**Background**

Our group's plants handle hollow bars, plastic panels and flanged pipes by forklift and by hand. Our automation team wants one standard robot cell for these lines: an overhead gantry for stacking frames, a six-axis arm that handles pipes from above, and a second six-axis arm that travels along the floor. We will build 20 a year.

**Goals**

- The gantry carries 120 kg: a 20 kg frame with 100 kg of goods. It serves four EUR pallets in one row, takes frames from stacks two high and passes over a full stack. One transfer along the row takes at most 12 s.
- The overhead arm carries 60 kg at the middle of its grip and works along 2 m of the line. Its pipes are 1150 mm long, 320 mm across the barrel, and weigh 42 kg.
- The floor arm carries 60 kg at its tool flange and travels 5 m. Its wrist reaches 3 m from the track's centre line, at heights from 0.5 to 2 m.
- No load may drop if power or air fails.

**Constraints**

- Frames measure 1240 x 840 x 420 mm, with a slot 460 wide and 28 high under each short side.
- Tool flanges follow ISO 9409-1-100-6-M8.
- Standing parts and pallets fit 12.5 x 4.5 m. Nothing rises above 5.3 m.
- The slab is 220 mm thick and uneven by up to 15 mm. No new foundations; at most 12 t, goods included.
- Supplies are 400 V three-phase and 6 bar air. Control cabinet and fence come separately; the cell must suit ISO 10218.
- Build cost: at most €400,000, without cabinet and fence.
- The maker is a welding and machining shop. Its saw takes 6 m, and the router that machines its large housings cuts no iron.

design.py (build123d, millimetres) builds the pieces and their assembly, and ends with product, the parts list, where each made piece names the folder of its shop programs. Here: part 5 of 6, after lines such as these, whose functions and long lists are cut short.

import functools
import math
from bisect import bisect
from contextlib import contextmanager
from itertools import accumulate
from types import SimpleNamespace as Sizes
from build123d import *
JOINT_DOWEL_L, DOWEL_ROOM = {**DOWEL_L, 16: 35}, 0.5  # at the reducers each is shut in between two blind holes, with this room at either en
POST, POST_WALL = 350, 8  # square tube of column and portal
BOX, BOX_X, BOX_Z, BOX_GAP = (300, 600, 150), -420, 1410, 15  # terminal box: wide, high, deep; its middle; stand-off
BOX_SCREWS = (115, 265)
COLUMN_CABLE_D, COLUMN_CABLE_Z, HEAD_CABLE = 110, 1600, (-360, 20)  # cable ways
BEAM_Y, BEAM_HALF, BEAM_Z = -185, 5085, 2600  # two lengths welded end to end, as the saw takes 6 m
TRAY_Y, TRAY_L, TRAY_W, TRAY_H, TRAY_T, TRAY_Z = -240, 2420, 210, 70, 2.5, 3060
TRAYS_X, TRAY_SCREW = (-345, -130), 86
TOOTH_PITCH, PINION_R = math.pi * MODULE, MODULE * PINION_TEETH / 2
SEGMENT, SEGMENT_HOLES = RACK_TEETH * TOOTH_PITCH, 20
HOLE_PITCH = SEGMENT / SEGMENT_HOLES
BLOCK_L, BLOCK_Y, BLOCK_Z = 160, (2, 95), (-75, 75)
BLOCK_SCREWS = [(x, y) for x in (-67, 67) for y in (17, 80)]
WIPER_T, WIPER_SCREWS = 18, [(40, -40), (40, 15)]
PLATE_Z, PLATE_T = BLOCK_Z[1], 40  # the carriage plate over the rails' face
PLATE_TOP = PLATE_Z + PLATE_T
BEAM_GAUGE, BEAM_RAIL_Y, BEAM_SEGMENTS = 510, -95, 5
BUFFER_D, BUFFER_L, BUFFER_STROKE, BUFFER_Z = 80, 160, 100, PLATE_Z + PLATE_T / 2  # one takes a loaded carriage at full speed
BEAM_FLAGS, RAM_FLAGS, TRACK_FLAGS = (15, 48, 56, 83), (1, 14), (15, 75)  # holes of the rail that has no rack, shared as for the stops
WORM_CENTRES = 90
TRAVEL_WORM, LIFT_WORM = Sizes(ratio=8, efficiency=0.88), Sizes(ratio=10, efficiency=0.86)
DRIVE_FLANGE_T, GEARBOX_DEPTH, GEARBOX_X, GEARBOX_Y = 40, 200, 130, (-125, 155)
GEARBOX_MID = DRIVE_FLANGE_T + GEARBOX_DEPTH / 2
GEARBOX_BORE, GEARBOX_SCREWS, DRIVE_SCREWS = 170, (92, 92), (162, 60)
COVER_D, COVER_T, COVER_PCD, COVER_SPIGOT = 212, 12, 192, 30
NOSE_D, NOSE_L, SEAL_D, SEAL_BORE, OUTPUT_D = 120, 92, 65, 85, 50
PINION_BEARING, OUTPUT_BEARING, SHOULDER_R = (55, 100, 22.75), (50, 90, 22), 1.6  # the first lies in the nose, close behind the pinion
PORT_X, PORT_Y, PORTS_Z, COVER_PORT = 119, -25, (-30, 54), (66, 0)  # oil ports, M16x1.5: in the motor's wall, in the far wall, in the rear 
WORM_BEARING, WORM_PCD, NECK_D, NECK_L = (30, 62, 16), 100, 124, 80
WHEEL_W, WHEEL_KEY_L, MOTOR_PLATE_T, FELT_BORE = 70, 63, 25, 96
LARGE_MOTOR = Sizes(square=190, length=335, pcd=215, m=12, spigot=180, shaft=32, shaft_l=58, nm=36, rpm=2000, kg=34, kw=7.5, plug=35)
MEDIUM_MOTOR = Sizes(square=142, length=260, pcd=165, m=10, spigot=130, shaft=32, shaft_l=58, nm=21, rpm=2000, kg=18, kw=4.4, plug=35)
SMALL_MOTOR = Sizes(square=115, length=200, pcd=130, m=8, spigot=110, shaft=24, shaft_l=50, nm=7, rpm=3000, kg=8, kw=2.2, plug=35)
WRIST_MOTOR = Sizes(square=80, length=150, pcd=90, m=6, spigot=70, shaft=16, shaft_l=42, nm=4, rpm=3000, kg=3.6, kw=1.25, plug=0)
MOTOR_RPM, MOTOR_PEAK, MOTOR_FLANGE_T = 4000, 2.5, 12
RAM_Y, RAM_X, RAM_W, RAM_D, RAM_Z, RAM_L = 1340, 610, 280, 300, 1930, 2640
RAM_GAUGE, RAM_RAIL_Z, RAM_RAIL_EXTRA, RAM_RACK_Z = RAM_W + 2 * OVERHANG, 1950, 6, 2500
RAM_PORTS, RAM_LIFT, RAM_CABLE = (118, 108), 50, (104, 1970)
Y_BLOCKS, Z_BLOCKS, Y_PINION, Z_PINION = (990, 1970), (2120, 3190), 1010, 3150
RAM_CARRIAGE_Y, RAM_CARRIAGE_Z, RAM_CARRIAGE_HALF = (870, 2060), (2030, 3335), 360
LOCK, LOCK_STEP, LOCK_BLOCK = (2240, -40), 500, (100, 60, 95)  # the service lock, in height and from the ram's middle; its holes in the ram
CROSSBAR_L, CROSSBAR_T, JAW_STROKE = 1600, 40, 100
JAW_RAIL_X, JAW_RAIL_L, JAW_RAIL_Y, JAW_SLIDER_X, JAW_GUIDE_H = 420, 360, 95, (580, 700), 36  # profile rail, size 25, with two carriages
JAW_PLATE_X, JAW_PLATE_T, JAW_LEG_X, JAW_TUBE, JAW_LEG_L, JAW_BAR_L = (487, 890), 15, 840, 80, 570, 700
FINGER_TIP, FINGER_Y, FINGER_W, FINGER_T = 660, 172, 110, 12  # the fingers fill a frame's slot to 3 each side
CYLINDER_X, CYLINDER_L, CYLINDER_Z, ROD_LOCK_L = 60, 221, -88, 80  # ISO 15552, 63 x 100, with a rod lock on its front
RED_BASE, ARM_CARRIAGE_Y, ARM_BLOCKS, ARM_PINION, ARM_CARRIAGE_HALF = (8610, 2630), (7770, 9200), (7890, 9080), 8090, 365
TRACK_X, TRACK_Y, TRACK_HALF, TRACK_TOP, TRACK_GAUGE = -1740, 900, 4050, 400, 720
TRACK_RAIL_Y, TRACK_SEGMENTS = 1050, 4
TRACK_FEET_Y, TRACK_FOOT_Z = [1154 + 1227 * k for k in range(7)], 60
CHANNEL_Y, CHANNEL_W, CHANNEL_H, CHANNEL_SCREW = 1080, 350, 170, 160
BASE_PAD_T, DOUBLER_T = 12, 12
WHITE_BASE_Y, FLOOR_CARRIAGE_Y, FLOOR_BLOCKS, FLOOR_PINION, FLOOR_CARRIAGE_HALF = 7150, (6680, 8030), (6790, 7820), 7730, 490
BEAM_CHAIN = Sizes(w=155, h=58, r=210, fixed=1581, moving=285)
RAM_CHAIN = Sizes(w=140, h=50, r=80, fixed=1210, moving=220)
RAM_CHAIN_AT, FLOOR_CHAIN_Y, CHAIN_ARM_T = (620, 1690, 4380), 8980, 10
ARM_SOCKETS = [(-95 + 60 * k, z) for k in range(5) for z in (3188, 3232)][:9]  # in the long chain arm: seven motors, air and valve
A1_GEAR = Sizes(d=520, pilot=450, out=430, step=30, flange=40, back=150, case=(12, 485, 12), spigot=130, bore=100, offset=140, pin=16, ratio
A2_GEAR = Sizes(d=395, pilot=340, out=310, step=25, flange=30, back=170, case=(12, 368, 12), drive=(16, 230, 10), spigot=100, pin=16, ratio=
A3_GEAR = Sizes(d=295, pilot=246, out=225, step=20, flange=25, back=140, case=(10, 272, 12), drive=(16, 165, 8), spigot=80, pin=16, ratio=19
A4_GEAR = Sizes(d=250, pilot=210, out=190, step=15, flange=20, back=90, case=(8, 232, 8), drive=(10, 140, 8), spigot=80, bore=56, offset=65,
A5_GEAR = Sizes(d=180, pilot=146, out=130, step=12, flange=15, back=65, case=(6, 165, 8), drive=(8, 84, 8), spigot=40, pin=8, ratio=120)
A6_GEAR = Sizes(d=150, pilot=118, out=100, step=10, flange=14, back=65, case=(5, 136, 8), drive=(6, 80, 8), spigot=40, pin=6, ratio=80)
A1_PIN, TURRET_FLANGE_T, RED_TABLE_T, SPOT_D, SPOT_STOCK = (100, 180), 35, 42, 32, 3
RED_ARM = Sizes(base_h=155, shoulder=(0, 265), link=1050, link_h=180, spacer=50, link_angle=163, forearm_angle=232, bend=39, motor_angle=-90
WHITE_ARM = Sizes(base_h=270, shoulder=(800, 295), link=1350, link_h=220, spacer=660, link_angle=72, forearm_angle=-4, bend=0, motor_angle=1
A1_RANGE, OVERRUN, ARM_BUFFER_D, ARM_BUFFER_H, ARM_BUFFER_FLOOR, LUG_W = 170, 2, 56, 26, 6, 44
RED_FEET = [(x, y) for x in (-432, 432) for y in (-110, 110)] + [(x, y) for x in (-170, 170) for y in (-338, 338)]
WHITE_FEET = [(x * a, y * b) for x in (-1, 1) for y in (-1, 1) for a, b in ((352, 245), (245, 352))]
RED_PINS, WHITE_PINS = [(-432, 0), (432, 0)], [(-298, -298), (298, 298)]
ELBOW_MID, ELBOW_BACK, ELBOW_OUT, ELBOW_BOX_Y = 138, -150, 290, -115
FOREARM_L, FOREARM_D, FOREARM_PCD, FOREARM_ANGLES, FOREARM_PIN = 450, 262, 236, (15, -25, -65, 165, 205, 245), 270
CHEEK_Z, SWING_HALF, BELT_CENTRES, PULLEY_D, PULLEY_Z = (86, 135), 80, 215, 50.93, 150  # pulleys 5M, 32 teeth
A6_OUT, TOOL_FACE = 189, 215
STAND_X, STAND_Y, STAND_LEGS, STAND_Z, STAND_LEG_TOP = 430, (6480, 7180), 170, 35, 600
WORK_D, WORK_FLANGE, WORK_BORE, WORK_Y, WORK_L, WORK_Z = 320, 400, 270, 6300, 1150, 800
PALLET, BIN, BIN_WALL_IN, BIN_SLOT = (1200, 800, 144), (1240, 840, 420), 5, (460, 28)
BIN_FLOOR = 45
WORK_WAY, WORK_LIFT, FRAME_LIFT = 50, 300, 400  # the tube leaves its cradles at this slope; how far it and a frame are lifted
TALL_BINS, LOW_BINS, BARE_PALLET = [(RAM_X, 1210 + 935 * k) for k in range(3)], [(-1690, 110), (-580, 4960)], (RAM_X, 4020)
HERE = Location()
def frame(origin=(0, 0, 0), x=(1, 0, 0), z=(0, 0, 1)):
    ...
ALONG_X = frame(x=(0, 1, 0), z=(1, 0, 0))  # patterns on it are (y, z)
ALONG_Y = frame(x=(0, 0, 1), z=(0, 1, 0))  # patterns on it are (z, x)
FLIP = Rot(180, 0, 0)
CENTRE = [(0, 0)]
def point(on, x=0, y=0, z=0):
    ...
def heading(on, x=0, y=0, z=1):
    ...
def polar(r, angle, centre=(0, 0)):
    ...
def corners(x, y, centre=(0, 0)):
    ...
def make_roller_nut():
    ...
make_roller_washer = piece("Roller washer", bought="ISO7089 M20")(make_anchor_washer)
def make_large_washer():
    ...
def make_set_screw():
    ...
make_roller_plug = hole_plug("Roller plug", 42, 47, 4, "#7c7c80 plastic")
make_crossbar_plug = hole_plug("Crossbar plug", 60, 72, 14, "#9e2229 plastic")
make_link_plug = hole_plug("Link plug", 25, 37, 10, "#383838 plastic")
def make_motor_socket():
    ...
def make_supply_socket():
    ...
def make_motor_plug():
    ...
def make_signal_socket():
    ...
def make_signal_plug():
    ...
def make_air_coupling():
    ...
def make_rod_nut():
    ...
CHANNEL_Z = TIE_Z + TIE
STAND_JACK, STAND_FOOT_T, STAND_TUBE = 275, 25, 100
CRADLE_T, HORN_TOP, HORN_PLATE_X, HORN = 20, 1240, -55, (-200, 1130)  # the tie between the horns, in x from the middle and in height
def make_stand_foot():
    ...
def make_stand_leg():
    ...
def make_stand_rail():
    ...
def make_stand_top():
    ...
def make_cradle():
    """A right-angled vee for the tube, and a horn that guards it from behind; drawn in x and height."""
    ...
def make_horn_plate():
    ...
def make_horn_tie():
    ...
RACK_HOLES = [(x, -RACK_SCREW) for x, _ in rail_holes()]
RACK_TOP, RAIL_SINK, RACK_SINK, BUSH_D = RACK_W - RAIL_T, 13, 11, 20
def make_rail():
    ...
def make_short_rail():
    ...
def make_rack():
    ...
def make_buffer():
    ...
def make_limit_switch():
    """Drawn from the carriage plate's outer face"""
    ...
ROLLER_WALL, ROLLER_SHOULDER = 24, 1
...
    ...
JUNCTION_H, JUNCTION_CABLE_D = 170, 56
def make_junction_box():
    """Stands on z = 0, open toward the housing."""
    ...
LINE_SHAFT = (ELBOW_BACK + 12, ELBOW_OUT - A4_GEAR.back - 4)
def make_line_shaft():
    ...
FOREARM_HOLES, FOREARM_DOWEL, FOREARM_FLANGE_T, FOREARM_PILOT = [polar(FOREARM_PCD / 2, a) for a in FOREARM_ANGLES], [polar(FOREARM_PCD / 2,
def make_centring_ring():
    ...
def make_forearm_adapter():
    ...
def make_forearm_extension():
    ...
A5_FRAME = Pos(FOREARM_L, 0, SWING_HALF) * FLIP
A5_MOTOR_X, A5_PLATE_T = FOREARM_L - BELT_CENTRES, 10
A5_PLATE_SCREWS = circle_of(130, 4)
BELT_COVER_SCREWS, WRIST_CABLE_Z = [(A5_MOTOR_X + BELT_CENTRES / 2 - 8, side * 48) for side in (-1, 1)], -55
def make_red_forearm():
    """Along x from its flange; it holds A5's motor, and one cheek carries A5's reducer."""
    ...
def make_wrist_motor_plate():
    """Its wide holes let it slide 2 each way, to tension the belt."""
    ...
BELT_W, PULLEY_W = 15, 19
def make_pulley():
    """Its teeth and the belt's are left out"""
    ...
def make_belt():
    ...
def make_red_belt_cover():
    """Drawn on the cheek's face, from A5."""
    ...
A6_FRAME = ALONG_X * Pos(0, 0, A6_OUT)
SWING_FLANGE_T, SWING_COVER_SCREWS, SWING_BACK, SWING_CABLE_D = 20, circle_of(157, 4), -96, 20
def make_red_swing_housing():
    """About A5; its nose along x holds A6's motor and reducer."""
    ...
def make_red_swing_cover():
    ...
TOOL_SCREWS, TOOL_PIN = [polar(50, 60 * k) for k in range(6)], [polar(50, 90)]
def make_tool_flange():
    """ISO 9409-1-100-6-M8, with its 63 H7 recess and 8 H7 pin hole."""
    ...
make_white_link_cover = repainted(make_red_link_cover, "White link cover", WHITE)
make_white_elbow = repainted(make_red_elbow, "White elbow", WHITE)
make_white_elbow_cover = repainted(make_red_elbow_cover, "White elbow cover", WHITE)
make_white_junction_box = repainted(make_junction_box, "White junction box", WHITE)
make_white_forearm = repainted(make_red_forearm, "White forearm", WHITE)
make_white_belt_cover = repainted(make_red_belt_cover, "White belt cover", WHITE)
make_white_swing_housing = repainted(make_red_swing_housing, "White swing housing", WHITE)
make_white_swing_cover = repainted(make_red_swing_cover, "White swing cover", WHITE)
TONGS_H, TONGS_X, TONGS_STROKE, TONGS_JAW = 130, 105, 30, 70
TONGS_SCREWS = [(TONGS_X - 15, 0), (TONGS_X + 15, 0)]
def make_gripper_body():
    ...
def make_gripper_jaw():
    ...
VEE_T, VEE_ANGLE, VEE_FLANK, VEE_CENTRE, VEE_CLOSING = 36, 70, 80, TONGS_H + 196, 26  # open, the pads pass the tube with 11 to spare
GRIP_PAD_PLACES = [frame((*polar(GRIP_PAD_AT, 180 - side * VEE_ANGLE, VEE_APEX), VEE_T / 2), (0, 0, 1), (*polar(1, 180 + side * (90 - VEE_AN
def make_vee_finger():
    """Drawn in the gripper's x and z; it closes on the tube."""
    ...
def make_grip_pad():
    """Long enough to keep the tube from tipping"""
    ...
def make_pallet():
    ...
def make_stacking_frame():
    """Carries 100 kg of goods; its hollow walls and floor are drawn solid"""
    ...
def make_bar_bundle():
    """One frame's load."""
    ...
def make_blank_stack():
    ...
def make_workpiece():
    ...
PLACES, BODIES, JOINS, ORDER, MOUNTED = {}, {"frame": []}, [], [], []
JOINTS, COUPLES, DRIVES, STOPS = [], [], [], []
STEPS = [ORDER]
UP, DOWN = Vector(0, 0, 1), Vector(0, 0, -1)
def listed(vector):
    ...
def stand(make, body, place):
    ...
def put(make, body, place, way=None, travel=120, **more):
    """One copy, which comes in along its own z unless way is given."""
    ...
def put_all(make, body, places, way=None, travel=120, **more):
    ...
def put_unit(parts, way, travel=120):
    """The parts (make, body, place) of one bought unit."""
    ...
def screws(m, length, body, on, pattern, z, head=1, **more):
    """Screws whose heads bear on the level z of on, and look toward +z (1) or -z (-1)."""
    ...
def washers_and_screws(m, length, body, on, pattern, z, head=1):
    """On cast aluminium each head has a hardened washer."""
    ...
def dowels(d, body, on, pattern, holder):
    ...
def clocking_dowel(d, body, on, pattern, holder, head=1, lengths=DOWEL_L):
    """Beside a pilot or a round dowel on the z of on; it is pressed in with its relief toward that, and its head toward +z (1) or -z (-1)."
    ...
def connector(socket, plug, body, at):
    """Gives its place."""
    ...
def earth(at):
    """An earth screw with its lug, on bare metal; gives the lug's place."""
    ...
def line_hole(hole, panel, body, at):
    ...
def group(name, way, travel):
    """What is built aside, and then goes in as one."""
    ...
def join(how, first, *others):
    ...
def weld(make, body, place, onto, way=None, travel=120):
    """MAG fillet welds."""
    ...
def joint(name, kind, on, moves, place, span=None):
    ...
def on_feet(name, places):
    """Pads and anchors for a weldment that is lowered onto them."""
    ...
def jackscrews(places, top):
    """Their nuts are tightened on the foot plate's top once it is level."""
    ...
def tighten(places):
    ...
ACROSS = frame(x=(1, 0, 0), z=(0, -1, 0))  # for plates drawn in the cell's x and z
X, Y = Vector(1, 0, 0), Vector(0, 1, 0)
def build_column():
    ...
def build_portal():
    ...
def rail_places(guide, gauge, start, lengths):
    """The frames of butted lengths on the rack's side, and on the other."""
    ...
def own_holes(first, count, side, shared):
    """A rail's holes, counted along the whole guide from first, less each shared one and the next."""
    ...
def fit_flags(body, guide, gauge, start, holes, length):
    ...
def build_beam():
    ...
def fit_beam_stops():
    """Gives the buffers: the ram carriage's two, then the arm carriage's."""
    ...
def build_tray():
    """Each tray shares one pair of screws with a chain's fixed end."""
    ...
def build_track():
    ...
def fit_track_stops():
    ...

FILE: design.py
def fit_blocks(body, guide, places, make=make_roller_block, covered=False, plated=False):
    for place, end in places:
        at = guide * place
        with group(f"roller block {len(PLACES.get('Wiper', [])) + 1}", -heading(at), 60):
            put(make, body, at)
            seats = [(at * Pos(*EDGE_ROLLER, ROLLER_SHOULDER), 140)] + [(at * ALONG_Y * Pos(*p, BLOCK_Y[0]) * Rot(0, 0, 90), 60) for p in FACE_ROLLERS]
            for seat_at, travel in seats:
                put(make_roller, body, seat_at, -heading(seat_at), travel)
                put(make_roller_washer, body, seat_at * Pos(0, 0, ROLLER_WALL), travel=80)
                put(make_roller_nut, body, seat_at * Pos(0, 0, ROLLER_WALL + 3), travel=80)
            side = at * ALONG_X * Pos(0, 0, end * BLOCK_L / 2 - WIPER_T * (end < 0))
            put(make_wiper, body, side, heading(side) * end, 30)
            screws(6, 30, body, side, WIPER_SCREWS, WIPER_T * (end > 0), end)
            if covered:
                put(make_roller_cover, body, at * Pos(0, 0, BLOCK_Z[0] - 3), -heading(at), 20)
                screws(5, 12, body, at, ROLLER_COVER_SCREWS, BLOCK_Z[0] - 3, -1)
        if plated:
            top = put(make_block_plate, body, at * Pos(0, 0, PLATE_TOP), travel=20)
            join("press", top, put(make_roller_plug, body, at * Pos(*EDGE_ROLLER, PLATE_TOP + 3), travel=20))
        screws(12, 60, body, at, BLOCK_SCREWS, PLATE_TOP + 3 * plated)


def fit_motor(motor, case, rotor, body, spindle, at, length, way=None, travel=None):
    names = put_unit([(case, body, at), (rotor, spindle, at)], way or -heading(at), travel or motor.shaft_l + 10)
    screws(motor.m, length, body, at, motor_holes(motor), -MOTOR_FLANGE_T, -1)
    joint(spindle, "hinge", body, spindle, at)
    return names


def fit_drive(name, body, guide, sizes, turn, hand, rack, rack_start, motor, moves_rack=False):
    """Gearbox, motor, felt pinion and limit switch of one linear axis; turn sets the motor's side, and hand the worm's; the lift moves its rack."""
    _, drive, felt = sizes
    gears, wheel_kind, worm_kind = (LIFT_WORM, make_lift_wheel, make_lift_worm) if moves_rack else (TRAVEL_WORM, make_worm_wheel, make_worm)
    top, shaft_body, worm_body = guide * Pos(0, 0, PLATE_TOP), f"{name} pinion", f"{name} worm"
    mesh = Rot(0, 0, 90 + math.degrees((point(drive).X - rack_start) / PINION_R))
    at, spin, out = top * drive * Rot(0, 0, turn), top * drive * mesh, heading(top)
    housing = at * Pos(0, 0, GEARBOX_MID) * (HERE if hand > 0 else FLIP)
    worm, rings = housing * Pos(0, WORM_CENTRES) * ALONG_X, WORM_BEARING[2]
    along = heading(worm)

    def bearing(outer, inner, turning, place, way, shaft):
        join("press", shaft, put_unit([(outer, body, place), (inner, turning, place)], way, 320)[1])

    with group(f"{name} gearbox", out, 160):
        put(make_gearbox_housing, body, housing)
        put(make_cover_ring, body, at * Pos(0, 0, DRIVE_FLANGE_T) * FLIP, travel=10)
        with group(f"{name} shaft", -out, 280):
            cover = put(make_front_cover, body, at)
            join("press", cover, put(make_output_seal, body, at * Pos(0, 0, -NOSE_L), -out, 20))
            shaft = put(make_pinion_shaft, shaft_body, spin, -out, 340)
            bearing(make_pinion_bearing_cup, make_pinion_bearing_cone, shaft_body, at * Pos(0, 0, FRONT_BEARING_Z), out, shaft)
            put(make_nose_sleeve, shaft_body, at * Pos(0, 0, SHANK_Z[0]), travel=300)
            join("press", shaft, put(make_wheel_key, shaft_body, spin * Pos(OUTPUT_D / 2 - 5.5, 0, GEARBOX_MID) * ALONG_X, travel=20))
        screws(8, 25, body, at, COVER_SCREWS, DRIVE_FLANGE_T - COVER_T, -1)
        wheel = put(wheel_kind, shaft_body, spin * Pos(0, 0, GEARBOX_MID), travel=160)
        put(make_wheel_sleeve, shaft_body, at * Pos(0, 0, GEARBOX_MID + WHEEL_W / 2))
        bearing(make_output_bearing_cup, make_output_bearing_cone, shaft_body, at * Pos(0, 0, REAR_BEARING_Z), out, shaft)
        rear = at * Pos(0, 0, REAR_BEARING_Z + OUTPUT_BEARING[2])
        put(make_shaft_washer, shaft_body, rear)
        put(make_lock_washer, shaft_body, rear * Pos(0, 0, 5))
        screws(12, 30, shaft_body, rear, CENTRE, 7.5)
        put(make_output_shim, body, rear)
        put(make_cover_ring, body, at * Pos(0, 0, GEARBOX_TOP), travel=10)
        cover = put(make_rear_cover, body, at * Pos(0, 0, GEARBOX_TOP))
        screws(8, 25, body, at, COVER_SCREWS, GEARBOX_TOP + COVER_T - 3)
        join("press", cover, put(make_end_plug, body, at * Pos(0, 0, GEARBOX_TOP + COVER_T - 2), travel=20))
        ports = [housing * port for port in OIL_PORTS] + [at * Pos(*COVER_PORT, GEARBOX_TOP + COVER_T + 6)]
        for port, make in zip(sorted(ports, key=lambda port: point(port).Z), (make_oil_plug, make_oil_sight_glass, make_breather)):
            put(make_plug_ring, body, port, travel=20)
            put(make, body, port * Pos(0, 0, 1.5), travel=20)
        screw_shaft = put(worm_kind, worm_body, worm, travel=300)
        for z, way in ((WORM_SHOULDERS[0] - rings, -along), (WORM_SHOULDERS[1], along), (WORM_SHOULDERS[1] + rings, along)):
            bearing(make_worm_bearing_outer, make_worm_bearing_inner, worm_body, worm * Pos(0, 0, z), way, screw_shaft)
        join("press", screw_shaft, put(make_worm_key, worm_body, worm * WORM_KEY_AT, travel=20))
        far_end = worm * Pos(0, 0, -GEARBOX_X) * FLIP
        put(make_worm_shim, body, far_end * Pos(0, 0, -WORM_SPIGOT), travel=30)
        put(make_cap_ring, body, far_end, travel=10)
        put(make_worm_cap, body, far_end, travel=30)
        screws(8, 25, body, worm, WORM_SCREWS, -GEARBOX_X - 10, -1)
        put(make_drive_flange, body, at, -out, 190)
        screws(12, 45, body, at, corners(*GEARBOX_SCREWS), 14, -1)
    screws(12, 70, body, at, corners(*DRIVE_SCREWS), DRIVE_FLANGE_T)
    put(make_cap_ring, body, worm * Pos(0, 0, GEARBOX_X), travel=60)
    neck = put(make_motor_neck, body, worm * Pos(0, 0, GEARBOX_X), travel=70)
    join("press", neck, put(make_worm_seal, body, worm * Pos(0, 0, GEARBOX_X + 3), travel=100))
    coupling = put(make_coupling, worm_body, worm * Pos(0, 0, COUPLING_X), travel=90)
    large = motor is LARGE_MOTOR
    put(make_large_motor_plate if large else make_medium_motor_plate, body, worm * Pos(0, 0, GEARBOX_X + NECK_L), travel=20)
    screws(8, 110, body, worm, WORM_SCREWS, MOTOR_FACE - 13)
    kinds = (make_large_motor, make_large_rotor) if large else (make_medium_motor, make_medium_rotor)
    names = fit_motor(motor, *kinds, body, worm_body, worm * Pos(0, 0, MOTOR_FACE) * FLIP, 35 if large else 30)
    oiler = put_unit([(make_felt_axle, body, top * felt), (make_felt_pinion, f"{name} oiler", top * felt * mesh)], out, 150)
    screws(6, 16, body, top * felt, FELT_SCREWS, 6)
    joint(shaft_body, "hinge", body, shaft_body, at)
    joint(f"{name} oiler", "hinge", body, f"{name} oiler", top * felt)
    rate = math.degrees(1 / PINION_R) * (-1 if moves_rack else 1)
    COUPLES.extend([{"follows": shaft_body, "drive": name, "ratio": rate, "between": [shaft, rack]}, {"follows": f"{name} oiler", "drive": name, "ratio": rate, "between": [oiler[1], rack]},
                    {"follows": worm_body, "drive": shaft_body, "ratio": gears.ratio, "between": [screw_shaft, wheel], "unit": True}])
    force = motor.nm * gears.ratio * gears.efficiency * 1000 / PINION_R
    DRIVES.append({"joint": name, "by": names, "rated": round(force, -1), "peak": round(force * MOTOR_PEAK, -1), "speed": round(MOTOR_RPM / 60 / gears.ratio * 2 * math.pi * PINION_R, -1), "brake": True})
    put(make_limit_switch, body, top * SWITCH_PLACES[name])
    return Sizes(motor=worm * Pos(0, 0, MOTOR_FACE) * FLIP, felt=top * felt, switch=top * SWITCH_PLACES[name])


def fit_lubricator(body, guide, place):
    at = guide * Pos(0, 0, PLATE_TOP) * place
    put(make_lubricator, body, at, travel=20)
    screws(6, 16, body, at, LUBRICATOR_SCREWS, 6)
    return at


def slide(name, on, moves, at, ends):
    """A linear axis between two stops, each (travel, the copy that stands, the copy that moves)."""
    joint(name, "slide", on, moves, at, [end[0] for end in ends])
    STOPS.extend({"joint": name, "at": round(travel, 2), "between": [moving, standing]} for travel, standing, moving in ends)


def rack_at(racks, start, y):
    return racks[int((y - start) // SEGMENT)]


def build_ram():
    """Gives its rack and its striker."""
    put(make_ram, "ram", RAM_FOOT)
    for side, row in enumerate(rail_places(RAM_GUIDE, RAM_GAUGE, RAM_RAIL_Z, (SEGMENT, RAM_RAIL_EXTRA * HOLE_PITCH))):
        for place, make, first, count in zip(row, (make_rail, make_short_rail), (0, SEGMENT_HOLES), (SEGMENT_HOLES, RAM_RAIL_EXTRA)):
            put(make, "ram", place)
            screws(12, 35, "ram", place, own_holes(first, count, side, RAM_FLAGS * side), -RAIL_SINK)
    fit_flags("ram", RAM_GUIDE, RAM_GAUGE, RAM_RAIL_Z, RAM_FLAGS, 60)
    place = RAM_GUIDE * Pos(RAM_RACK_Z, RAM_GAUGE / 2)
    rack = put(make_rack, "ram", place)
    screws(10, 45, "ram", place, RACK_HOLES, RACK_TOP - RACK_SINK)
    with group("ram cap", UP, 120):
        cap = put(make_ram_cap, "ram", RAM_FOOT * Pos(0, 0, RAM_L))
        striker = weld(make_striker, "ram", Pos(RAIL_FACE_X + BUFFER_Z, RAM_Y, RAM_Z + RAM_L - STRIKER_T), [cap], DOWN)
    screws(16, 65, "ram", RAM_FOOT, corners(*RAM_PORTS), RAM_L + RAM_CAP_T)
    return rack, striker


def fit_lock(body):
    """Its screw is parked by the nut, 10 clear of the ram."""
    at = RAM_GUIDE * Pos(*LOCK)
    put(make_lock_block, body, at * Pos(0, 0, PLATE_Z - LOCK_BLOCK[2]), X, 20)
    screws(12, 60, body, at, LOCK_SCREWS, PLATE_TOP)
    put(make_lock_nut, body, at * Pos(0, 0, PLATE_TOP), travel=20)
    screws(20, 180, body, at, CENTRE, PLATE_TOP + 50)

def fit_pad(body, at):
    put(make_grip_pad, body, at, travel=10)
    screws(6, 16, body, at, GRIP_PAD_SCREWS, 5)


def build_jaw(name, at):
    inward = heading(at, -1, 0, 0)
    for side in (-1, 1):
        rail_at = at * Pos(0, side * JAW_RAIL_Y, -CROSSBAR_T)
        _, *sliders = put_unit([(make_jaw_rail, "ram", rail_at), *[(make_jaw_slider, name, rail_at * Pos(x, 0)) for x in JAW_SLIDER_X]], DOWN, 50)
        screws(6, 25, "ram", rail_at, JAW_RAIL_HOLES[:2], -13, -1)
        screws(6, 25, "ram", rail_at, JAW_RAIL_HOLES[2:4], -13, -1, aside={sliders[0]: listed(inward * JAW_STROKE)})
        screws(6, 25, "ram", rail_at, JAW_RAIL_HOLES[4:], -13, -1, aside={slider: listed(inward * JAW_STROKE) for slider in sliders})
    cylinder = put_unit([(make_air_cylinder, "ram", at), (make_piston_rod, name, at)], DOWN, 50)
    screws(8, 30, "ram", at, CYLINDER_FEET, -CROSSBAR_T - 12, -1)
    under = JAW_TOP - JAW_PLATE_T
    with group(name, -inward, 60):
        top = put(make_jaw_plate, name, at * Pos(0, 0, under))
        leg = weld(make_jaw_leg, name, at * Pos(JAW_LEG_X, 0, JAW_BAR_Z), [top], DOWN)
        lug = weld(make_jaw_lug, name, at * Pos(JAW_PLATE_X[0] - JAW_LUG_T, 0, CYLINDER_Z) * ALONG_X, [top], inward)
        for y in (-JAW_TUBE / 2 - 6, JAW_TUBE / 2):
            weld(make_jaw_cheek, name, at * frame((JAW_PLATE_X[0], y, under), X, Y), [top, leg, lug], DOWN, 140)
        foot = weld(make_jaw_bar, name, at * frame((JAW_LEG_X, -JAW_BAR_L / 2, JAW_BAR_Z - JAW_TUBE / 2), X, Y), [leg], DOWN)
        for side in (-1, 1):
            weld(make_jaw_gusset, name, at * frame((JAW_LEG_X - 3 * side, side * JAW_TUBE / 2, JAW_BAR_Z), Y * side, X * side), [leg, foot], heading(at, 0, side, 0))
            weld(make_jaw_cap, name, at * frame((JAW_LEG_X, side * JAW_BAR_L / 2, JAW_BAR_Z - JAW_TUBE / 2), X, Y * side), [foot])
            heel = at * Pos(0, side * FINGER_Y, JAW_BAR_Z - JAW_TUBE)
            finger = weld(make_jaw_finger, name, heel * Pos(0, 0, -FINGER_T), [foot], DOWN)
            weld(make_jaw_heel, name, heel, [finger, foot])
            fit_pad(name, heel * HEEL_PAD)
    screws(6, 22, name, at, JAW_PLATE_SCREWS, under, -1)
    put(make_rod_nut, name, at * Pos(JAW_PLATE_X[0], 0, CYLINDER_Z) * ALONG_X, travel=15)
    slide(name, "ram", name, at * Pos(JAW_SLIDER_X[1], JAW_RAIL_Y, -CROSSBAR_T - 12) * Rot(0, -90, 0), [(0, *cylinder), (JAW_STROKE, *cylinder)])
    DRIVES.append({"joint": name, "by": cylinder, "rated": 1680, "peak": 1870, "speed": 200, "brake": True})


def fit_chain(run, loop, place, fixed, moving):
    # A chain is really laid in link by link, and its bow rolls at half the carriage's speed
    STEPS[-1].append({"put": [stand(run, fixed, place), stand(loop, moving, place)], "in_place": "threaded"})


def fit_beam_chain(body, x, end, way):
    """Its moving end lies on the chain arm at y = end, and its bow on that side of it (1 or -1)."""
    c = BEAM_CHAIN
    at = frame((x, end + way * c.moving, CHAIN_END_Z - c.r), Y * way, X * way)
    fit_chain(make_beam_chain_run, make_beam_chain_loop, at, "frame", body)
    screws(6, 12, "frame", HERE, [(x + side * TRAY_SCREW, point(at, -c.fixed).Y) for side in (-1, 1)], CHAIN_FLOOR + 3)
    screws(6, 12, body, at * ALONG_X, [(c.r, side * (c.w / 2 + CHAIN_EAR)) for side in (-1, 1)], 3 - c.moving)
    return at


def build_gantry():
    """The ram goes into its carriage, and both onto the beam from its near end; gives the carriage plate."""
    body, x = "ram carriage", RAIL_FACE_X + PLATE_Z + PLATE_T / 2
    with group(body, -Y, 2400):
        carriage = put(make_ram_carriage, body, BEAM_GUIDE * ON_PLATE)
        fit_blocks(body, BEAM_GUIDE, GANTRY_AXIS[0], plated=True)
        fit_blocks(body, RAM_GUIDE, RAM_AXIS[0], covered=True)
        buffers = [put(make_buffer, body, Pos(x, RAM_Y, RAM_CARRIAGE_Z[1]), travel=25), put(make_buffer, body, Pos(x, RAM_Y, RAM_Z + RAM_LIFT + BUFFER_L) * FLIP, travel=25)]
        fit_lock(body)
        with group("ram", UP, 1600):
            rack, striker = build_ram()
        CELL.lift = fit_drive("lift", body, RAM_GUIDE, RAM_AXIS, 0, -1, rack, RAM_RACK_Z, LARGE_MOTOR, moves_rack=True)
        crossbar = put(make_crossbar, "ram", RAM_FOOT * Pos(0, 0, -CROSSBAR_T), DOWN, 20)
        screws(16, 70, "ram", RAM_FOOT, corners(*RAM_PORTS), -CROSSBAR_T, -1)
        join("press", crossbar, *put_all(make_crossbar_plug, "ram", [RAM_FOOT * Pos(*p) for p in CROSSBAR_PLUGS], travel=20))
    return carriage, [(-RAM_DROP, buffers[0], striker), (RAM_LIFT, buffers[1], crossbar)]


def fit_base(arm, at, body, carriage, kinds):
    """A round dowel in the carriage plate locates it, and a diamond one clocks it."""
    dowels(16, body, at, kinds.pins[:1], carriage)
    clocking_dowel(16, body, at, kinds.pins[1:], carriage)
    if arm is WHITE_ARM:
        put_all(make_base_pad, body, [at * Rot(0, 0, 90 * k) * Pos(0, 0, -BASE_PAD_T) for k in range(4)], travel=40)
    put(kinds.base, body, at, travel=60)
    washers_and_screws(20, 70 if arm is RED_ARM else 80, body, at, kinds.feet, BASE_FLANGE_T)
    if arm is RED_ARM:
        CELL.inlet = at * base_side(RED_BASE_SHAPE, arm.base_h, INLET_SIDE)
        line_hole(INLET_D, INLET_WALL, body, CELL.inlet)
    for angle in BASE_WINDOWS * (arm is WHITE_ARM):
        side = at * base_side(WHITE_BASE_SHAPE, arm.base_h, angle)
        cover, t = (make_socket_cover, SOCKET_COVER_T) if angle == SOCKET_SIDE else (make_base_cover, 2)
        put(cover, body, side, travel=20)
        screws(6, 16, body, side, BASE_COVER_SCREWS[::2], t)
        if angle == SOCKET_SIDE:
            CELL.white_sockets = [connector(make_motor_socket, make_motor_plug, body, side * Pos(*p, t)) for p in BASE_SOCKETS]


def fit_arm_buffers(body, at, pattern):
    put_all(make_arm_buffer, body, [at * Pos(*p) * FLIP for p in pattern], travel=20)
    screws(20, 40, body, at, pattern, -ARM_BUFFER_FLOOR, -1)


def build_arm(tag, arm, base_at, carriage, kinds):
    """One six-axis arm on its base; gives its links' frames and its motors' places."""
    turret, lower, elbow, forearm, swing, flange = links = [f"{tag} {name}" for name in ("turret", "link", "elbow", "forearm", "swing", "flange")]
    motors = []

    def reducer_on(axis, unit, gear, at, parent, child, turn, input_at):
        return put_unit([(unit.case, parent, at), (unit.output, child, at * Rot(0, 0, turn)), (unit.input, f"{tag} {axis} input" if axis == "A5" else f"{tag} {axis} rotor", input_at)], heading(at), gear.back + 60)

    def pinned(make, body, place, gear, output):
        """A link gets its dowel on the bench, so that no reducer's bearing takes the press's force."""
        name = put(make, body, place)
        clocking_dowel(gear.pin, body, output, output_pin(gear), name, -1, JOINT_DOWEL_L)
        return name

    def drive(axis, gear, motor, by, names, speed):
        spindle = f"{tag} {axis} input" if axis == "A5" else f"{tag} {axis} rotor"
        COUPLES.append({"follows": spindle, "drive": f"{tag} {axis}", "ratio": -gear.ratio, "between": [names[2], names[1]], "unit": True})
        torque = motor.nm * gear.ratio * 0.8
        DRIVES.append({"joint": f"{tag} {axis}", "by": by, "rated": round(torque), "peak": round(torque * 2.2), "speed": min(speed, round(MOTOR_RPM * 6 / gear.ratio)), "brake": True})

    def case_screws(gear, parent, at, length):
        screws(gear.case[0], length, parent, at, case_holes(gear), -gear.step)

    def geared_motor(axis, unit, gear, at, parent, child, turn, motor, case, rotor, span, speed):
        """A reducer with its motor on its back goes in as one."""
        motor_at = at * Pos(0, 0, -gear.back)
        with group(f"{tag} {axis} drive", heading(at), gear.back + motor.length + 40):
            names = reducer_on(axis, unit, gear, at, parent, child, turn, motor_at)
            by = fit_motor(motor, case, rotor, parent, f"{tag} {axis} rotor", motor_at, 25)
        joint(f"{tag} {axis}", "hinge", parent, child, at, span)
        drive(axis, gear, motor, by, names, speed)
        motors.append(motor_at)

    a1 = base_at * Pos(0, 0, arm.base_h - seat_z(A1_GEAR))
    motor_at = a1 * Rot(0, 0, arm.motor_angle) * Pos(A1_GEAR.offset, 0) * FLIP
    first = reducer_on("A1", A1_REDUCER, A1_GEAR, a1, carriage, turret, arm.motor_angle, motor_at)
    stop = a1 * Rot(0, 0, arm.motor_angle) * Pos(0, 0, -A1_GEAR.step)
    put(make_turret_stop, carriage, stop, travel=40)
    screws(12, 80, carriage, stop, TURRET_STOP_SCREWS, TURRET_STOP_T)
    screws(12, 65, carriage, stop, [p for p in case_holes(A1_GEAR) if p not in TURRET_STOP_SCREWS], 0)
    motors.append(motor_at)
    joint(f"{tag} A1", "hinge", carriage, turret, a1, (-A1_RANGE, A1_RANGE))

    def first_motor():
        """Goes in before a turret that covers it, and after a link whose screws it would hide."""
        by = fit_motor(MEDIUM_MOTOR, kinds.medium, make_medium_rotor, turret, f"{tag} A1 rotor", motors[0], 30)
        drive("A1", A1_GEAR, MEDIUM_MOTOR, by, first, 120)

    if arm is WHITE_ARM:
        first_motor()
    a2 = a1 * shoulder_frame(arm)
    with group(turret, heading(a1), 360):
        pinned(kinds.turret, turret, a1, A1_GEAR, a1 * Rot(0, 0, arm.motor_angle))
        fit_arm_buffers(turret, a1, turret_buffer(arm))
        if arm is RED_ARM:
            put(make_barrel_ring, turret, a2 * Pos(0, 0, BARREL_BACK) * FLIP, travel=20)
            screws(6, 12, turret, a2, BARREL_SCREWS, BARREL_BACK - 3, -1)
    washers_and_screws(16, 70, turret, a1, output_holes(A1_GEAR, arm.motor_angle), TURRET_FLANGE_T)
    if arm is WHITE_ARM:
        put(make_turret_cover, turret, a1 * Pos(0, 0, TURRET_TOP), travel=20)
        screws(6, 16, turret, a1, TURRET_COVER_SCREWS, TURRET_TOP + 4)

    geared_motor("A2", A2_REDUCER, A2_GEAR, a2, turret, lower, arm.link_angle, LARGE_MOTOR, kinds.large, make_large_rotor, [a - arm.link_angle for a in arm.a2], 110)
    case_screws(A2_GEAR, turret, a2, 55)
    link_at = a2 * Rot(0, 0, arm.link_angle)
    with group(lower, heading(link_at), 60):
        casting_copy = pinned(kinds.link, lower, link_at, A2_GEAR, link_at)
        fit_arm_buffers(lower, link_at, link_buffers(arm))
        if arm is RED_ARM:
            edge = link_at * RED_EDGE
            join("press", casting_copy, put(make_link_strip, lower, edge, travel=20), *put_all(make_link_plug, lower, [edge * Pos(*p) for p in LINK_PLUGS], travel=20))
    washers_and_screws(16, 65, lower, link_at, output_holes(A2_GEAR), LINK_FLANGE_T)
    put(kinds.link_cover, lower, link_at * Pos(0, 0, arm.link_h), travel=20)
    screws(6, 12, lower, link_at, LINK_COVER_SCREWS, arm.link_h + 3)
    line_hole(LINK_CABLE_D, 3, lower, link_at * Pos(0, 0, arm.link_h + 3))
    if arm is RED_ARM:
        first_motor()

    a3, fold = link_at * elbow_frame(arm), arm.link_angle - arm.forearm_angle
    geared_motor("A3", A3_REDUCER, A3_GEAR, a3, lower, elbow, fold, MEDIUM_MOTOR, kinds.medium, make_medium_rotor, [a - fold for a in arm.a3], 120)
    case_screws(A3_GEAR, lower, a3, 45)
    elbow_at = a3 * Rot(0, 0, fold)
    with group(elbow, heading(elbow_at), 20):
        pinned(kinds.elbow, elbow, elbow_at, A3_GEAR, elbow_at)
    washers_and_screws(16, 60, elbow, elbow_at, output_holes(A3_GEAR), ELBOW_FLANGE_T)

    a4, line = elbow_at * A4_FRAME, elbow_at * ELBOW_AXIS * Pos(A4_GEAR.offset, 0)
    names = reducer_on("A4", A4_REDUCER, A4_GEAR, a4, elbow, forearm, 0, line * Pos(0, 0, ELBOW_OUT - A4_GEAR.back))
    case_screws(A4_GEAR, elbow, a4, 35)
    put(make_line_shaft, f"{tag} A4 rotor", line * Pos(0, 0, LINE_SHAFT[0]), -heading(line), 360)
    by = fit_motor(SMALL_MOTOR, kinds.small, make_small_rotor, elbow, f"{tag} A4 rotor", line * Pos(0, 0, ELBOW_BACK), 25)
    joint(f"{tag} A4", "hinge", elbow, forearm, a4, (-185, 185))
    drive("A4", A4_GEAR, SMALL_MOTOR, by, names, 250)
    motors.append(line * Pos(0, 0, ELBOW_BACK))
    box_at = elbow_at * ELBOW_AXIS * Pos(ELBOW_BOX_Y, 0, ELBOW_BACK) * FLIP
    put(kinds.box, elbow, box_at, travel=20)
    screws(6, 16, elbow, box_at, [(0, y) for _, y in ELBOW_BOX_SCREWS], 5)
    line_hole(JUNCTION_CABLE_D, 4, elbow, box_at * Pos(0, 0, JUNCTION_H))
    put(kinds.elbow_cover, elbow, elbow_at * Pos(0, 0, 2 * ELBOW_MID), travel=20)
    screws(6, 12, elbow, elbow_at, ELBOW_COVER_SCREWS, 2 * ELBOW_MID + 3)
    with group(f"{tag} spacer", heading(a4), 20):
        spacer = pinned(kinds.spacer, forearm, a4, A4_GEAR, a4)
        clocking_dowel(8, forearm, a4 * Pos(0, 0, arm.spacer), FOREARM_DOWEL, spacer)
    washers_and_screws(10, 45, forearm, a4, output_holes(A4_GEAR), 22)
    put(make_centring_ring, forearm, a4 * Pos(0, 0, arm.spacer), travel=20)
    fore_at = elbow_at * Pos(ELBOW_OUT + arm.spacer, 0, ELBOW_MID)
    put(kinds.forearm, forearm, fore_at, heading(a4), 20)
    washers_and_screws(10, 45, forearm, fore_at * ALONG_X, FOREARM_HOLES, FOREARM_FLANGE_T)

    a5, motor_at, side = fore_at * A5_FRAME, fore_at * Pos(A5_MOTOR_X, 0, CHEEK_Z[1]), heading(fore_at)
    names = reducer_on("A5", A5_REDUCER, A5_GEAR, a5, forearm, swing, -arm.bend, a5 * Pos(0, 0, -A5_GEAR.back))
    case_screws(A5_GEAR, forearm, a5, 25)
    with group(f"{tag} A5 drive", side, 170):
        put(make_wrist_motor_plate, forearm, motor_at)
        by = fit_motor(WRIST_MOTOR, make_wrist_motor, make_wrist_rotor, forearm, f"{tag} A5 rotor", motor_at, 20)
    put_all(make_large_washer, forearm, [motor_at * Pos(*p, A5_PLATE_T) for p in A5_PLATE_SCREWS], travel=10)
    screws(6, 22, forearm, motor_at, A5_PLATE_SCREWS, A5_PLATE_T + 1.6)
    pulleys = []
    for part, x in (("rotor", A5_MOTOR_X), ("input", FOREARM_L)):
        pulleys.append(put(make_pulley, f"{tag} A5 {part}", fore_at * Pos(x, 0, PULLEY_Z), travel=40))
        put(make_set_screw, f"{tag} A5 {part}", fore_at * Pos(x, 8 + 10, PULLEY_Z + PULLEY_W / 2) * ALONG_Y, travel=25)
    # The belt is really slipped over the pulleys while the motor is slid toward A5
    belt = put(make_belt, forearm, fore_at * Pos(A5_MOTOR_X + BELT_CENTRES / 2, 0, PULLEY_Z + 2), in_place="wound")
    joint(f"{tag} A5 input", "hinge", forearm, f"{tag} A5 input", fore_at * Pos(FOREARM_L, 0, CHEEK_Z[1]))
    joint(f"{tag} A5", "hinge", forearm, swing, a5, (arm.bend - 120, arm.bend + 120))
    drive("A5", A5_GEAR, WRIST_MOTOR, by, names, 250)
    COUPLES.append({"follows": f"{tag} A5 rotor", "drive": f"{tag} A5 input", "between": pulleys, "belt": belt})
    motors.append(motor_at)
    put(kinds.belt_cover, forearm, fore_at * Pos(FOREARM_L, 0, CHEEK_Z[1]), travel=60)
    screws(5, 16, forearm, fore_at, BELT_COVER_SCREWS, CHEEK_Z[1] + 6)

    swing_at = fore_at * Pos(FOREARM_L, 0) * Rot(0, 0, arm.bend)
    with group(swing, -side, 20):
        pinned(kinds.swing, swing, swing_at, A5_GEAR, a5 * Rot(0, 0, -arm.bend))
    washers_and_screws(8, 35, swing, swing_at, output_holes(A5_GEAR), SWING_HALF - SWING_FLANGE_T, -1)
    a6 = swing_at * A6_FRAME
    geared_motor("A6", A6_REDUCER, A6_GEAR, a6, swing, flange, 0, WRIST_MOTOR, make_wrist_motor, make_wrist_rotor, (-350, 350), 350)
    case_screws(A6_GEAR, swing, a6, 25)
    put(kinds.swing_cover, swing, swing_at * Pos(0, 0, -SWING_HALF - 3), -side, 20)
    screws(5, 12, swing, swing_at, SWING_COVER_SCREWS, -SWING_HALF - 3, -1)
    line_hole(SWING_CABLE_D, 3, swing, swing_at * Pos(0, 0, -SWING_HALF - 3) * FLIP)
    face = a6 * Pos(0, 0, TOOL_FACE - A6_OUT)
    with group(flange, heading(a6), 20):
        tool = pinned(make_tool_flange, flange, a6, A6_GEAR, a6)
        if arm is RED_ARM:
            clocking_dowel(8, flange, face, TOOL_PIN, tool)
    screws(6, 30, flange, a6, output_holes(A6_GEAR), TOOL_FACE - A6_OUT - 7)
    return Sizes(tag=tag, arm=arm, carriage=carriage, links=links, base=base_at, turret=a1, shoulder=a2, link=link_at, elbow=elbow_at, box=box_at, forearm=fore_at, swing=swing_at,
                 face=face, tool=tool, motors=motors)


def fit_tongs(body, at):
    # One piston moves both jaws; each is listed as a driven slide of its own, with half the force
    sides = [(f"red finger {k + 1}", at * Rot(0, 0, 180 * k)) for k in (0, 1)]
    case, *jaws = put_unit([(make_gripper_body, body, at), *[(make_gripper_jaw, name, place) for name, place in sides]], heading(at), 20)
    screws(8, 30, body, at, [p for p in TOOL_SCREWS if abs(p[1]) > 1], 14)
    for (name, place), jaw in zip(sides, jaws):
        finger = place * Pos(0, VEE_T / 2) * ACROSS
        with group(name, heading(at), 20):
            put(make_vee_finger, name, finger)
            for pad in GRIP_PAD_PLACES:
                fit_pad(name, finger * pad)
        screws(10, 45, name, place, TONGS_SCREWS, TONGS_H + 31)
        slide(name, body, name, place * Pos(TONGS_X, 0, TONGS_H - 24) * Rot(0, -90, 0), [(0, case, jaw), (TONGS_STROKE, case, jaw)])
        DRIVES.append({"joint": name, "by": [case, jaw], "rated": 1350, "peak": 1350, "speed": 100, "brake": False})


WORK_PATH = (X * WORK_LIFT).rotate(Axis.Y, -WORK_WAY)
FRAME_PATH = Vector(0, BARE_PALLET[1] - TALL_BINS[-1][1], FRAME_LIFT)


def lies_loose(body, at, path):
    """A load that only its weight keeps in place, and the path on which a gripper takes it away."""
    JOINTS.append({"name": body, "type": "slide", "on": "frame", "moves": body, "at": listed(at), "axis": listed(path.normalized()), "range": [0, round(path.length, 2)], "loose": True})


def build_stand():
    feet = [Pos(STAND_X + side * STAND_JACK, y) for y in STAND_Y for side in (-1, 1)]
    with on_feet("stand", feet):
        rails, tie = [], []
        for y, way in zip(STAND_Y, (UP, Y)):
            legs = []
            if not rails:
                foot = put(make_stand_foot, "frame", Pos(STAND_X, y, STAND_Z))
            for k, side in enumerate((-1, 1)):
                legs.append(weld(make_stand_leg, "frame", Pos(STAND_X + side * STAND_LEGS, y, STAND_Z + STAND_FOOT_T), rails[k:k + 1] or [foot], way))
            if rails:
                weld(make_stand_foot, "frame", Pos(STAND_X, y, STAND_Z), legs, DOWN)
            top = weld(make_stand_top, "frame", Pos(STAND_X, y, STAND_LEG_TOP), legs)
            cradle = weld(make_cradle, "frame", Pos(STAND_X, y + CRADLE_T / 2) * ACROSS, [top, *tie], way)
            if not rails:
                rails = [weld(make_stand_rail, "frame", frame((STAND_X + side * STAND_LEGS, y + STAND_TUBE / 2, STAND_LEG_TOP - 60), DOWN, Y), [leg]) for side, leg in zip((-1, 1), legs)]
                tie = [weld(make_horn_tie, "frame", frame((STAND_X + HORN[0], y + CRADLE_T / 2, HORN[1] - 50), DOWN, Y), [cradle])]
            else:
                cradles = [first, cradle]
            first = cradle
        weld(make_horn_plate, "frame", Pos(STAND_X + HORN_PLATE_X, STAND_Y[0], HORN_TOP), cradles[:1])
        jackscrews(feet, STAND_Z + STAND_FOOT_T)
    tighten(feet)
    put(make_workpiece, "tube", frame((STAND_X, WORK_Y, WORK_Z), X, Y), WORK_PATH.normalized(), 500)
    lies_loose("tube", (STAND_X, WORK_Y + WORK_L / 2, WORK_Z), WORK_PATH)


def set_out_bins():
    for (x, y), frames, load in [*[(at, 2, make_bar_bundle) for at in TALL_BINS], *[(at, 1, make_blank_stack) for at in LOW_BINS]]:
        with group(f"bin {len(PLACES.get('Pallet', [])) + 1}", X if x > TRACK_X / 2 else -X, 1500):
            under = put(make_pallet, "frame", Pos(x, y))
            MOUNTED.append(under)
            for k in range(frames):
                at = Pos(x, y, PALLET[2] + k * BIN[2])
                body = "top frame" if k and (x, y) == TALL_BINS[-1] else "frame"
                name = put(make_stacking_frame, body, at, travel=20)
                if body == "frame":
                    join("rests", name, under)
                else:
                    lies_loose(body, point(at), FRAME_PATH)
                join("rests", put(load, body, at * Pos(0, 0, BIN_FLOOR), travel=BIN[2]), name)
                under = name
    MOUNTED.append(put(make_pallet, "frame", Pos(*BARE_PALLET), X, 1500))


BOX_AT = Pos(BOX_X, -POST / 2, BOX_Z) * ACROSS
BOARD_PLACE = BOX_AT * BOARD_AT * Pos(0, 0, BOX_GAP + 16)

def fit_terminal_box():
    put(make_terminal_box, "frame", BOX_AT, travel=20)
    screws(8, 30, "frame", BOX_AT, corners(*BOX_SCREWS), BOX_GAP + 4)
    for side in (-1, 1):
        line_hole(COLUMN_CABLE_D, BOX_GAP + 4 + POST_WALL, "frame", BOX_AT * Pos(0, side * (COLUMN_CABLE_Z - BOX_Z), BOX_GAP + 4))
    CELL.box_earth = earth(BOX_AT * Pos(*BOX_EARTH, BOX_GAP + 4 + EARTH_BOSS_H) * Rot(0, 0, -90))
    put(make_terminal_rail, "frame", BOX_AT * TERMINALS_AT, travel=150)
    screws(5, 12, "frame", BOX_AT * TERMINALS_AT, TERMINAL_HOLES, 3)
    with group("socket shelf", -Y, 150):
        put(make_socket_shelf, "frame", BOX_AT * SHELF_AT)
        CELL.box_sockets = [connector(make_supply_socket if k < SHELF_MOTORS else make_air_coupling, None, "frame", BOX_AT * SHELF_AT * frame((x, -SHELF_T * (side > 0), z), X, Y * -side))
                            for k, (x, z, side) in enumerate(SHELF_WAYS)]
    screws(5, 12, "frame", BOX_AT * SHELF_AT, SHELF_HOLES, SHELF_T)
    put(make_distribution_board, "frame", BOARD_PLACE, travel=150)
    screws(3, 8, "frame", BOARD_PLACE, BOARD_SCREWS, BOARD_T)
    with group("box door", -Y, 40):
        door = BOX_AT * Pos(0, 0, BOX_GAP + BOX[2] - 18)
        put(make_box_door, "frame", door)
        CELL.door_earth = earth(door * Pos(*DOOR_EARTH, 16.5 - EARTH_BOSS_H) * Rot(0, 0, 90) * FLIP)
    screws(6, 20, "frame", BOX_AT, DOOR_SCREWS, BOX_GAP + BOX[2] - 6)


RED_KINDS = Sizes(base=make_red_base, feet=RED_FEET, pins=RED_PINS, turret=make_red_turret, link=make_red_link, link_cover=make_red_link_cover, elbow=make_red_elbow, elbow_cover=make_red_elbow_cover, box=make_junction_box,
                  spacer=make_forearm_adapter, forearm=make_red_forearm, belt_cover=make_red_belt_cover, swing=make_red_swing_housing, swing_cover=make_red_swing_cover,
                  large=make_large_motor, medium=make_medium_motor, small=make_small_motor)
WHITE_KINDS = Sizes(base=make_white_base, feet=WHITE_FEET, pins=WHITE_PINS, turret=make_white_turret, link=make_white_link, link_cover=make_white_link_cover, elbow=make_white_elbow, elbow_cover=make_white_elbow_cover,
                    box=make_white_junction_box, spacer=make_forearm_extension, forearm=make_white_forearm, belt_cover=make_white_belt_cover, swing=make_white_swing_housing, swing_cover=make_white_swing_cover,
                    large=make_white_large_motor, medium=make_white_medium_motor, small=make_white_small_motor)


def along_y(x, y, z):
    return frame((x, y, z), X, Y)


def build_floor_unit():
    racks, body = build_track(), "floor carriage"
    with group(body, Y, 2400):
        carriage = put(make_floor_carriage, body, TRACK_GUIDE * ON_PLATE)
        fit_blocks(body, TRACK_GUIDE, FLOOR_AXIS[0], make_dark_roller_block)
    buffers = fit_track_stops()
    slide("track", "frame", body, along_y(TRACK_X, WHITE_BASE_Y, TRACK_TOP), [(buffers[k][1] - FLOOR_CARRIAGE_Y[k], buffers[k][0], carriage) for k in (0, 1)])
    CELL.track = fit_drive("track", body, TRACK_GUIDE, FLOOR_AXIS, -90, -1, rack_at(racks, TRACK_RAIL_Y, FLOOR_PINION), TRACK_RAIL_Y, MEDIUM_MOTOR)
    CELL.track_oil = fit_lubricator(body, TRACK_GUIDE, LUBRICATORS["floor"])
    CELL.floor_chain = frame((TRACK_X, FLOOR_CHAIN_Y, FLOOR_CHAIN_Z), Y, X)
    fit_chain(make_floor_chain_run, make_floor_chain_loop, CELL.floor_chain, "frame", body)
    screws(6, 12, "frame", HERE, [(TRACK_X + side * CHANNEL_SCREW, TRACK_FEET_Y[4]) for side in (-1, 1)], CHANNEL_Z + TRAY_T + 3)
    screws(6, 16, body, TRACK_GUIDE, FLOOR_CHAIN_SCREWS, PLATE_TOP + 3)
    fit_base(WHITE_ARM, WHITE_BASE_PLACE, body, carriage, WHITE_KINDS)
    CELL.white = build_arm("white", WHITE_ARM, WHITE_BASE_PLACE, body, WHITE_KINDS)


def build_arm_carriage():
    """Goes onto the beam first; gives its plate and its two cheeks."""
    body, (y0, y1) = "arm carriage", ARM_CARRIAGE_Y
    with group(body, -Y, 9500):
        carriage = put(make_arm_carriage, body, BEAM_GUIDE * ON_PLATE)
        fit_blocks(body, BEAM_GUIDE, ARM_AXIS[0])
        cheeks = [put(make_carriage_cheek, body, BEAM_GUIDE * Pos(y, 0) * ALONG_X, Y * way, 20) for y, way in ((y0 - CHEEK_T, -1), (y1, 1))]
        screws(10, 30, body, BEAM_GUIDE * ON_PLATE * ALONG_X, CHEEK_SCREWS, y1 + CHEEK_T)
        screws(10, 30, body, BEAM_GUIDE * ON_PLATE * ALONG_X, CHEEK_SCREWS[2:], y0 - CHEEK_T, -1)
    return carriage, cheeks


def finish_overhead_unit(racks, carriage, cheeks, buffers):
    body, ends = "arm carriage", (ARM_CARRIAGE_Y[0] - CHEEK_T, ARM_CARRIAGE_Y[1] + CHEEK_T)
    slide("overhead", "frame", body, along_y(RAIL_FACE_X, RED_BASE[0], BEAM_Z), [(at - end, buffer, cheek) for (buffer, at), end, cheek in zip(buffers, ends, cheeks)])
    CELL.overhead = fit_drive("overhead", body, BEAM_GUIDE, ARM_AXIS, 90, 1, rack_at(racks, BEAM_RAIL_Y, ARM_PINION), BEAM_RAIL_Y, LARGE_MOTOR)
    CELL.overhead_oil = fit_lubricator(body, BEAM_GUIDE, LUBRICATORS["arm"])
    put(make_long_chain_arm, body, Pos(0, ends[0]) * ACROSS, travel=20)
    screws(10, 40, body, BEAM_GUIDE * ON_PLATE * ALONG_X, ARM_SCREWS, ends[0] - CHAIN_ARM_T, -1)
    kinds = [(make_motor_socket, make_motor_plug)] * 7 + [(make_air_coupling, None), (make_signal_socket, make_signal_plug)]
    CELL.red_sockets = [connector(*kind, body, Pos(x, ends[0], z) * ALONG_Y) for kind, (x, z) in zip(kinds, ARM_SOCKETS)]
    CELL.overhead_chain = fit_beam_chain(body, TRAYS_X[0], ends[0], 1)
    fit_base(RED_ARM, RED_BASE_PLACE, body, carriage, RED_KINDS)
    CELL.red = build_arm("red", RED_ARM, RED_BASE_PLACE, body, RED_KINDS)
    fit_tongs("red flange", CELL.red.face)


def finish_gantry(racks, carriage, lift_ends, buffers):
    body, rest, front = "ram carriage", RAM_Y + RAM_WING, RAM_X + RAM_D / 2
    slide("gantry", "frame", body, along_y(RAIL_FACE_X, RAM_Y, BEAM_Z), [(at - end, buffer, carriage) for (buffer, at), end in zip(buffers, RAM_CARRIAGE_Y)])
    slide("lift", body, "ram", Pos(point(RAM_GUIDE).X, RAM_Y, BEAM_Z), lift_ends)
    CELL.gantry = fit_drive("gantry", body, BEAM_GUIDE, GANTRY_AXIS, 90, 1, rack_at(racks, BEAM_RAIL_Y, Y_PINION), BEAM_RAIL_Y, MEDIUM_MOTOR)
    CELL.gantry_oil = fit_lubricator(body, BEAM_GUIDE, LUBRICATORS["ram"])
    put(make_valve_block, "ram", RAM_FOOT * Pos(0, 0, -CROSSBAR_T), DOWN, 20)
    screws(6, 20, "ram", RAM_FOOT, VALVE_SCREWS, -CROSSBAR_T - 6, -1)
    build_jaw("near jaw", RAM_FOOT)
    build_jaw("far jaw", RAM_FOOT * Rot(0, 0, 180))
    put(make_short_chain_arm, body, Pos(0, RAM_CARRIAGE_Y[0]) * ACROSS, travel=20)
    screws(10, 25, body, BEAM_GUIDE * ON_PLATE * ALONG_X, ARM_SCREWS, RAM_CARRIAGE_Y[0] - CHAIN_ARM_T, -1)
    CELL.gantry_chain = fit_beam_chain(body, TRAYS_X[1], RAM_CARRIAGE_Y[0] - CHAIN_ARM_T, -1)
    put(make_chain_rest, body, Pos(0, rest + CHAIN_ARM_T) * ACROSS, Y, 20)
    screws(10, 25, body, ALONG_Y, [(z, RAIL_FACE_X + PLATE_Z + x) for x, z in RAM_CHAIN_SCREWS], rest + CHAIN_ARM_T)
    CELL.ram_chain = frame(RAM_CHAIN_AT, UP, -X)
    fit_chain(make_ram_chain_run, make_ram_chain_loop, CELL.ram_chain, body, "ram")
    put(make_chain_bracket, "ram", Pos(front, 0, 0) * ALONG_X, travel=250)
    screws(8, 20, "ram", ALONG_X, RAM_BRACKET_SCREWS, front + RAM_BRACKET_T)
    screws(6, 12, body, ALONG_Y, [(RAM_CHAIN_FOOT_Z, x) for x in RAM_CHAIN_EARS], rest - 3, -1)
    screws(6, 10, "ram", ALONG_Y, [(RAM_CHAIN_END_Z, x) for x in RAM_CHAIN_EARS], RAM_CHAIN_AT[1] + RAM_CHAIN.r + RAM_CHAIN.h / 2 - 3, -1)


def build_cell():
    build_floor_unit()
    build_column()
    build_portal()
    racks = build_beam()
    build_tray()
    fit_terminal_box()
    overhead, gantry = build_arm_carriage(), build_gantry()
    buffers = fit_beam_stops()
    finish_overhead_unit(racks, *overhead, buffers[2:])
    finish_gantry(racks, *gantry, buffers[:2])
    build_stand()
    set_out_bins()


CELL = Sizes()  # the places that the cables and the tool points need
build_cell()


# ================================================================ cables
# The drive cabinet and the guard fence are left out; the cabinet's leads come up through the column's foot into the box.
# Rails:   400 V 100 A three-phase from the cabinet's main switch and breakers feeds sixteen servo drives there, one for each motor.
#          24 V 30 A, fused, feeds the brakes through the drives' brake outputs; 24 V 4 A, fused, feeds the distribution board.
#          Air at 6 bar comes from the cabinet's dump valve to two couplings on the box's shelf.
# Motors:  one hybrid cable each, with power, earth, a brake pair and a screened pair for the absolute encoder, from a keyed socket of its own on the shelf.
#          Each arm's harness is plugged to its chain's cables: the red one's at the long chain arm, the white one's at its base.
#          Large (lift, overhead, both A2): 26 A, 65 A at peak; drive 72 A; 4 x 4 mm2, 14 across.
#          Medium (gantry, track, both A1 and A3): 16 A, 40 A at peak; drive 48 A; 4 x 2.5 mm2, 12 across.
#          Small (both A4): 5 A, 12 A at peak; drive 16 A; 4 x 1.5 mm2, 10 across. Wrist (A5, A6): 3 A, 7 A at peak; drive 8 A; 4 x 0.75 mm2, 8 across.
# Board:   five outputs fused at 0.5 A go back to the terminal rail: three are always on, for the lubricators; the controller switches two, for the jaws' valve and the tongs'.
#          Each of the five has a control cable; level, pressure and jaw switches answer through its spare cores. These, the board and the limit switches take 48 of the rail's 68 ways.
# Limits:  each linear axis's switch has a control cable through the rail to two inputs of the safety controller, which also feeds it.
# Earth:   box, door, column, beam and track each have a screw of their own and a lead of 6 mm2; carriages and arms are earthed through their motors.
# Stop:    stop buttons, limit switches and the fence's gate open two channels: the drives brake, lose their torque, and the spring brakes close.
CABLES = []
LARGE_CABLE, MEDIUM_CABLE, SMALL_CABLE, WRIST_CABLE, CONTROL_CABLE, HOSE = 14, 12, 10, 8, 6, 8
EARTH_LEAD, BOARD_LEAD = 5, 4
ELBOW_LOOP, COIL_R = 900, 68  # the slack for A3, and for A6
LANE, THIN_LANE = 15, 8  # spacing of motor cables, and of control cables
ROUND = [polar(LANE, 60 * k) for k in range(6)] + CENTRE + [polar(LANE + 2, 270)]


def way(body, on, *points, r=0):
    """Corners of a cable's way; without r they are rounded to four diameters."""
    return [Sizes(body=body, at=point(on, *p), r=r) for p in points]


def lane(bends, place):
    """A run beside a way; place is (along x, across) at its start."""
    legs = [(b.at - a.at).normalized() for a, b in zip(bends, bends[1:])]
    across = legs[0].cross(X if abs(legs[0].X) < 0.9 else Y).normalized()
    offset, run = across.cross(legs[0]) * place[0] + across * place[1], []
    for bend, before, after in zip(bends, [legs[0], *legs], [*legs, legs[-1]]):
        offset -= before * (offset.dot(before + after) / before.dot(before + after))
        run.append(Sizes(body=bend.body, at=bend.at + offset, r=bend.r))
        offset -= after * offset.dot(after)
    return run


def cable(d, bends, finish="black rubber"):
    legs = [b.at - a.at for a, b in zip(bends, bends[1:])]
    room = [leg.length * (0.95 if k in (0, len(legs) - 1) else 0.49) for k, leg in enumerate(legs)]
    through = [(bends[0].body, bends[0].at, legs[0])]
    for k, bend in enumerate(bends[1:-1]):
        reach = min(max((bend.r or 4 * d) * math.tan(math.radians(legs[k].get_angle(legs[k + 1])) / 2), d), *room[k:k + 2])
        through += [(bend.body, bend.at + leg.normalized() * (side * reach), leg) for side, leg in ((-1, legs[k]), (1, legs[k + 1]))]
    through.append((bends[-1].body, bends[-1].at, legs[-1]))
    CABLES.append({"d": d, "finish": finish, "through": [[body, [round(v, 2) for v in at], listed(leg.normalized())] for body, at, leg in through]})


def to_motor(body, at, motor, lead=70):
    return way(body, at * Pos(0, 0.36 * motor.square, -motor.length - motor.plug), (0, 0, -lead), (0, 0, 0))


def to_end(body, at, z, lead=70):
    """Straight into a connector or a switch that ends at z."""
    return way(body, at, (0, 0, z + math.copysign(lead, z)), (0, 0, z))
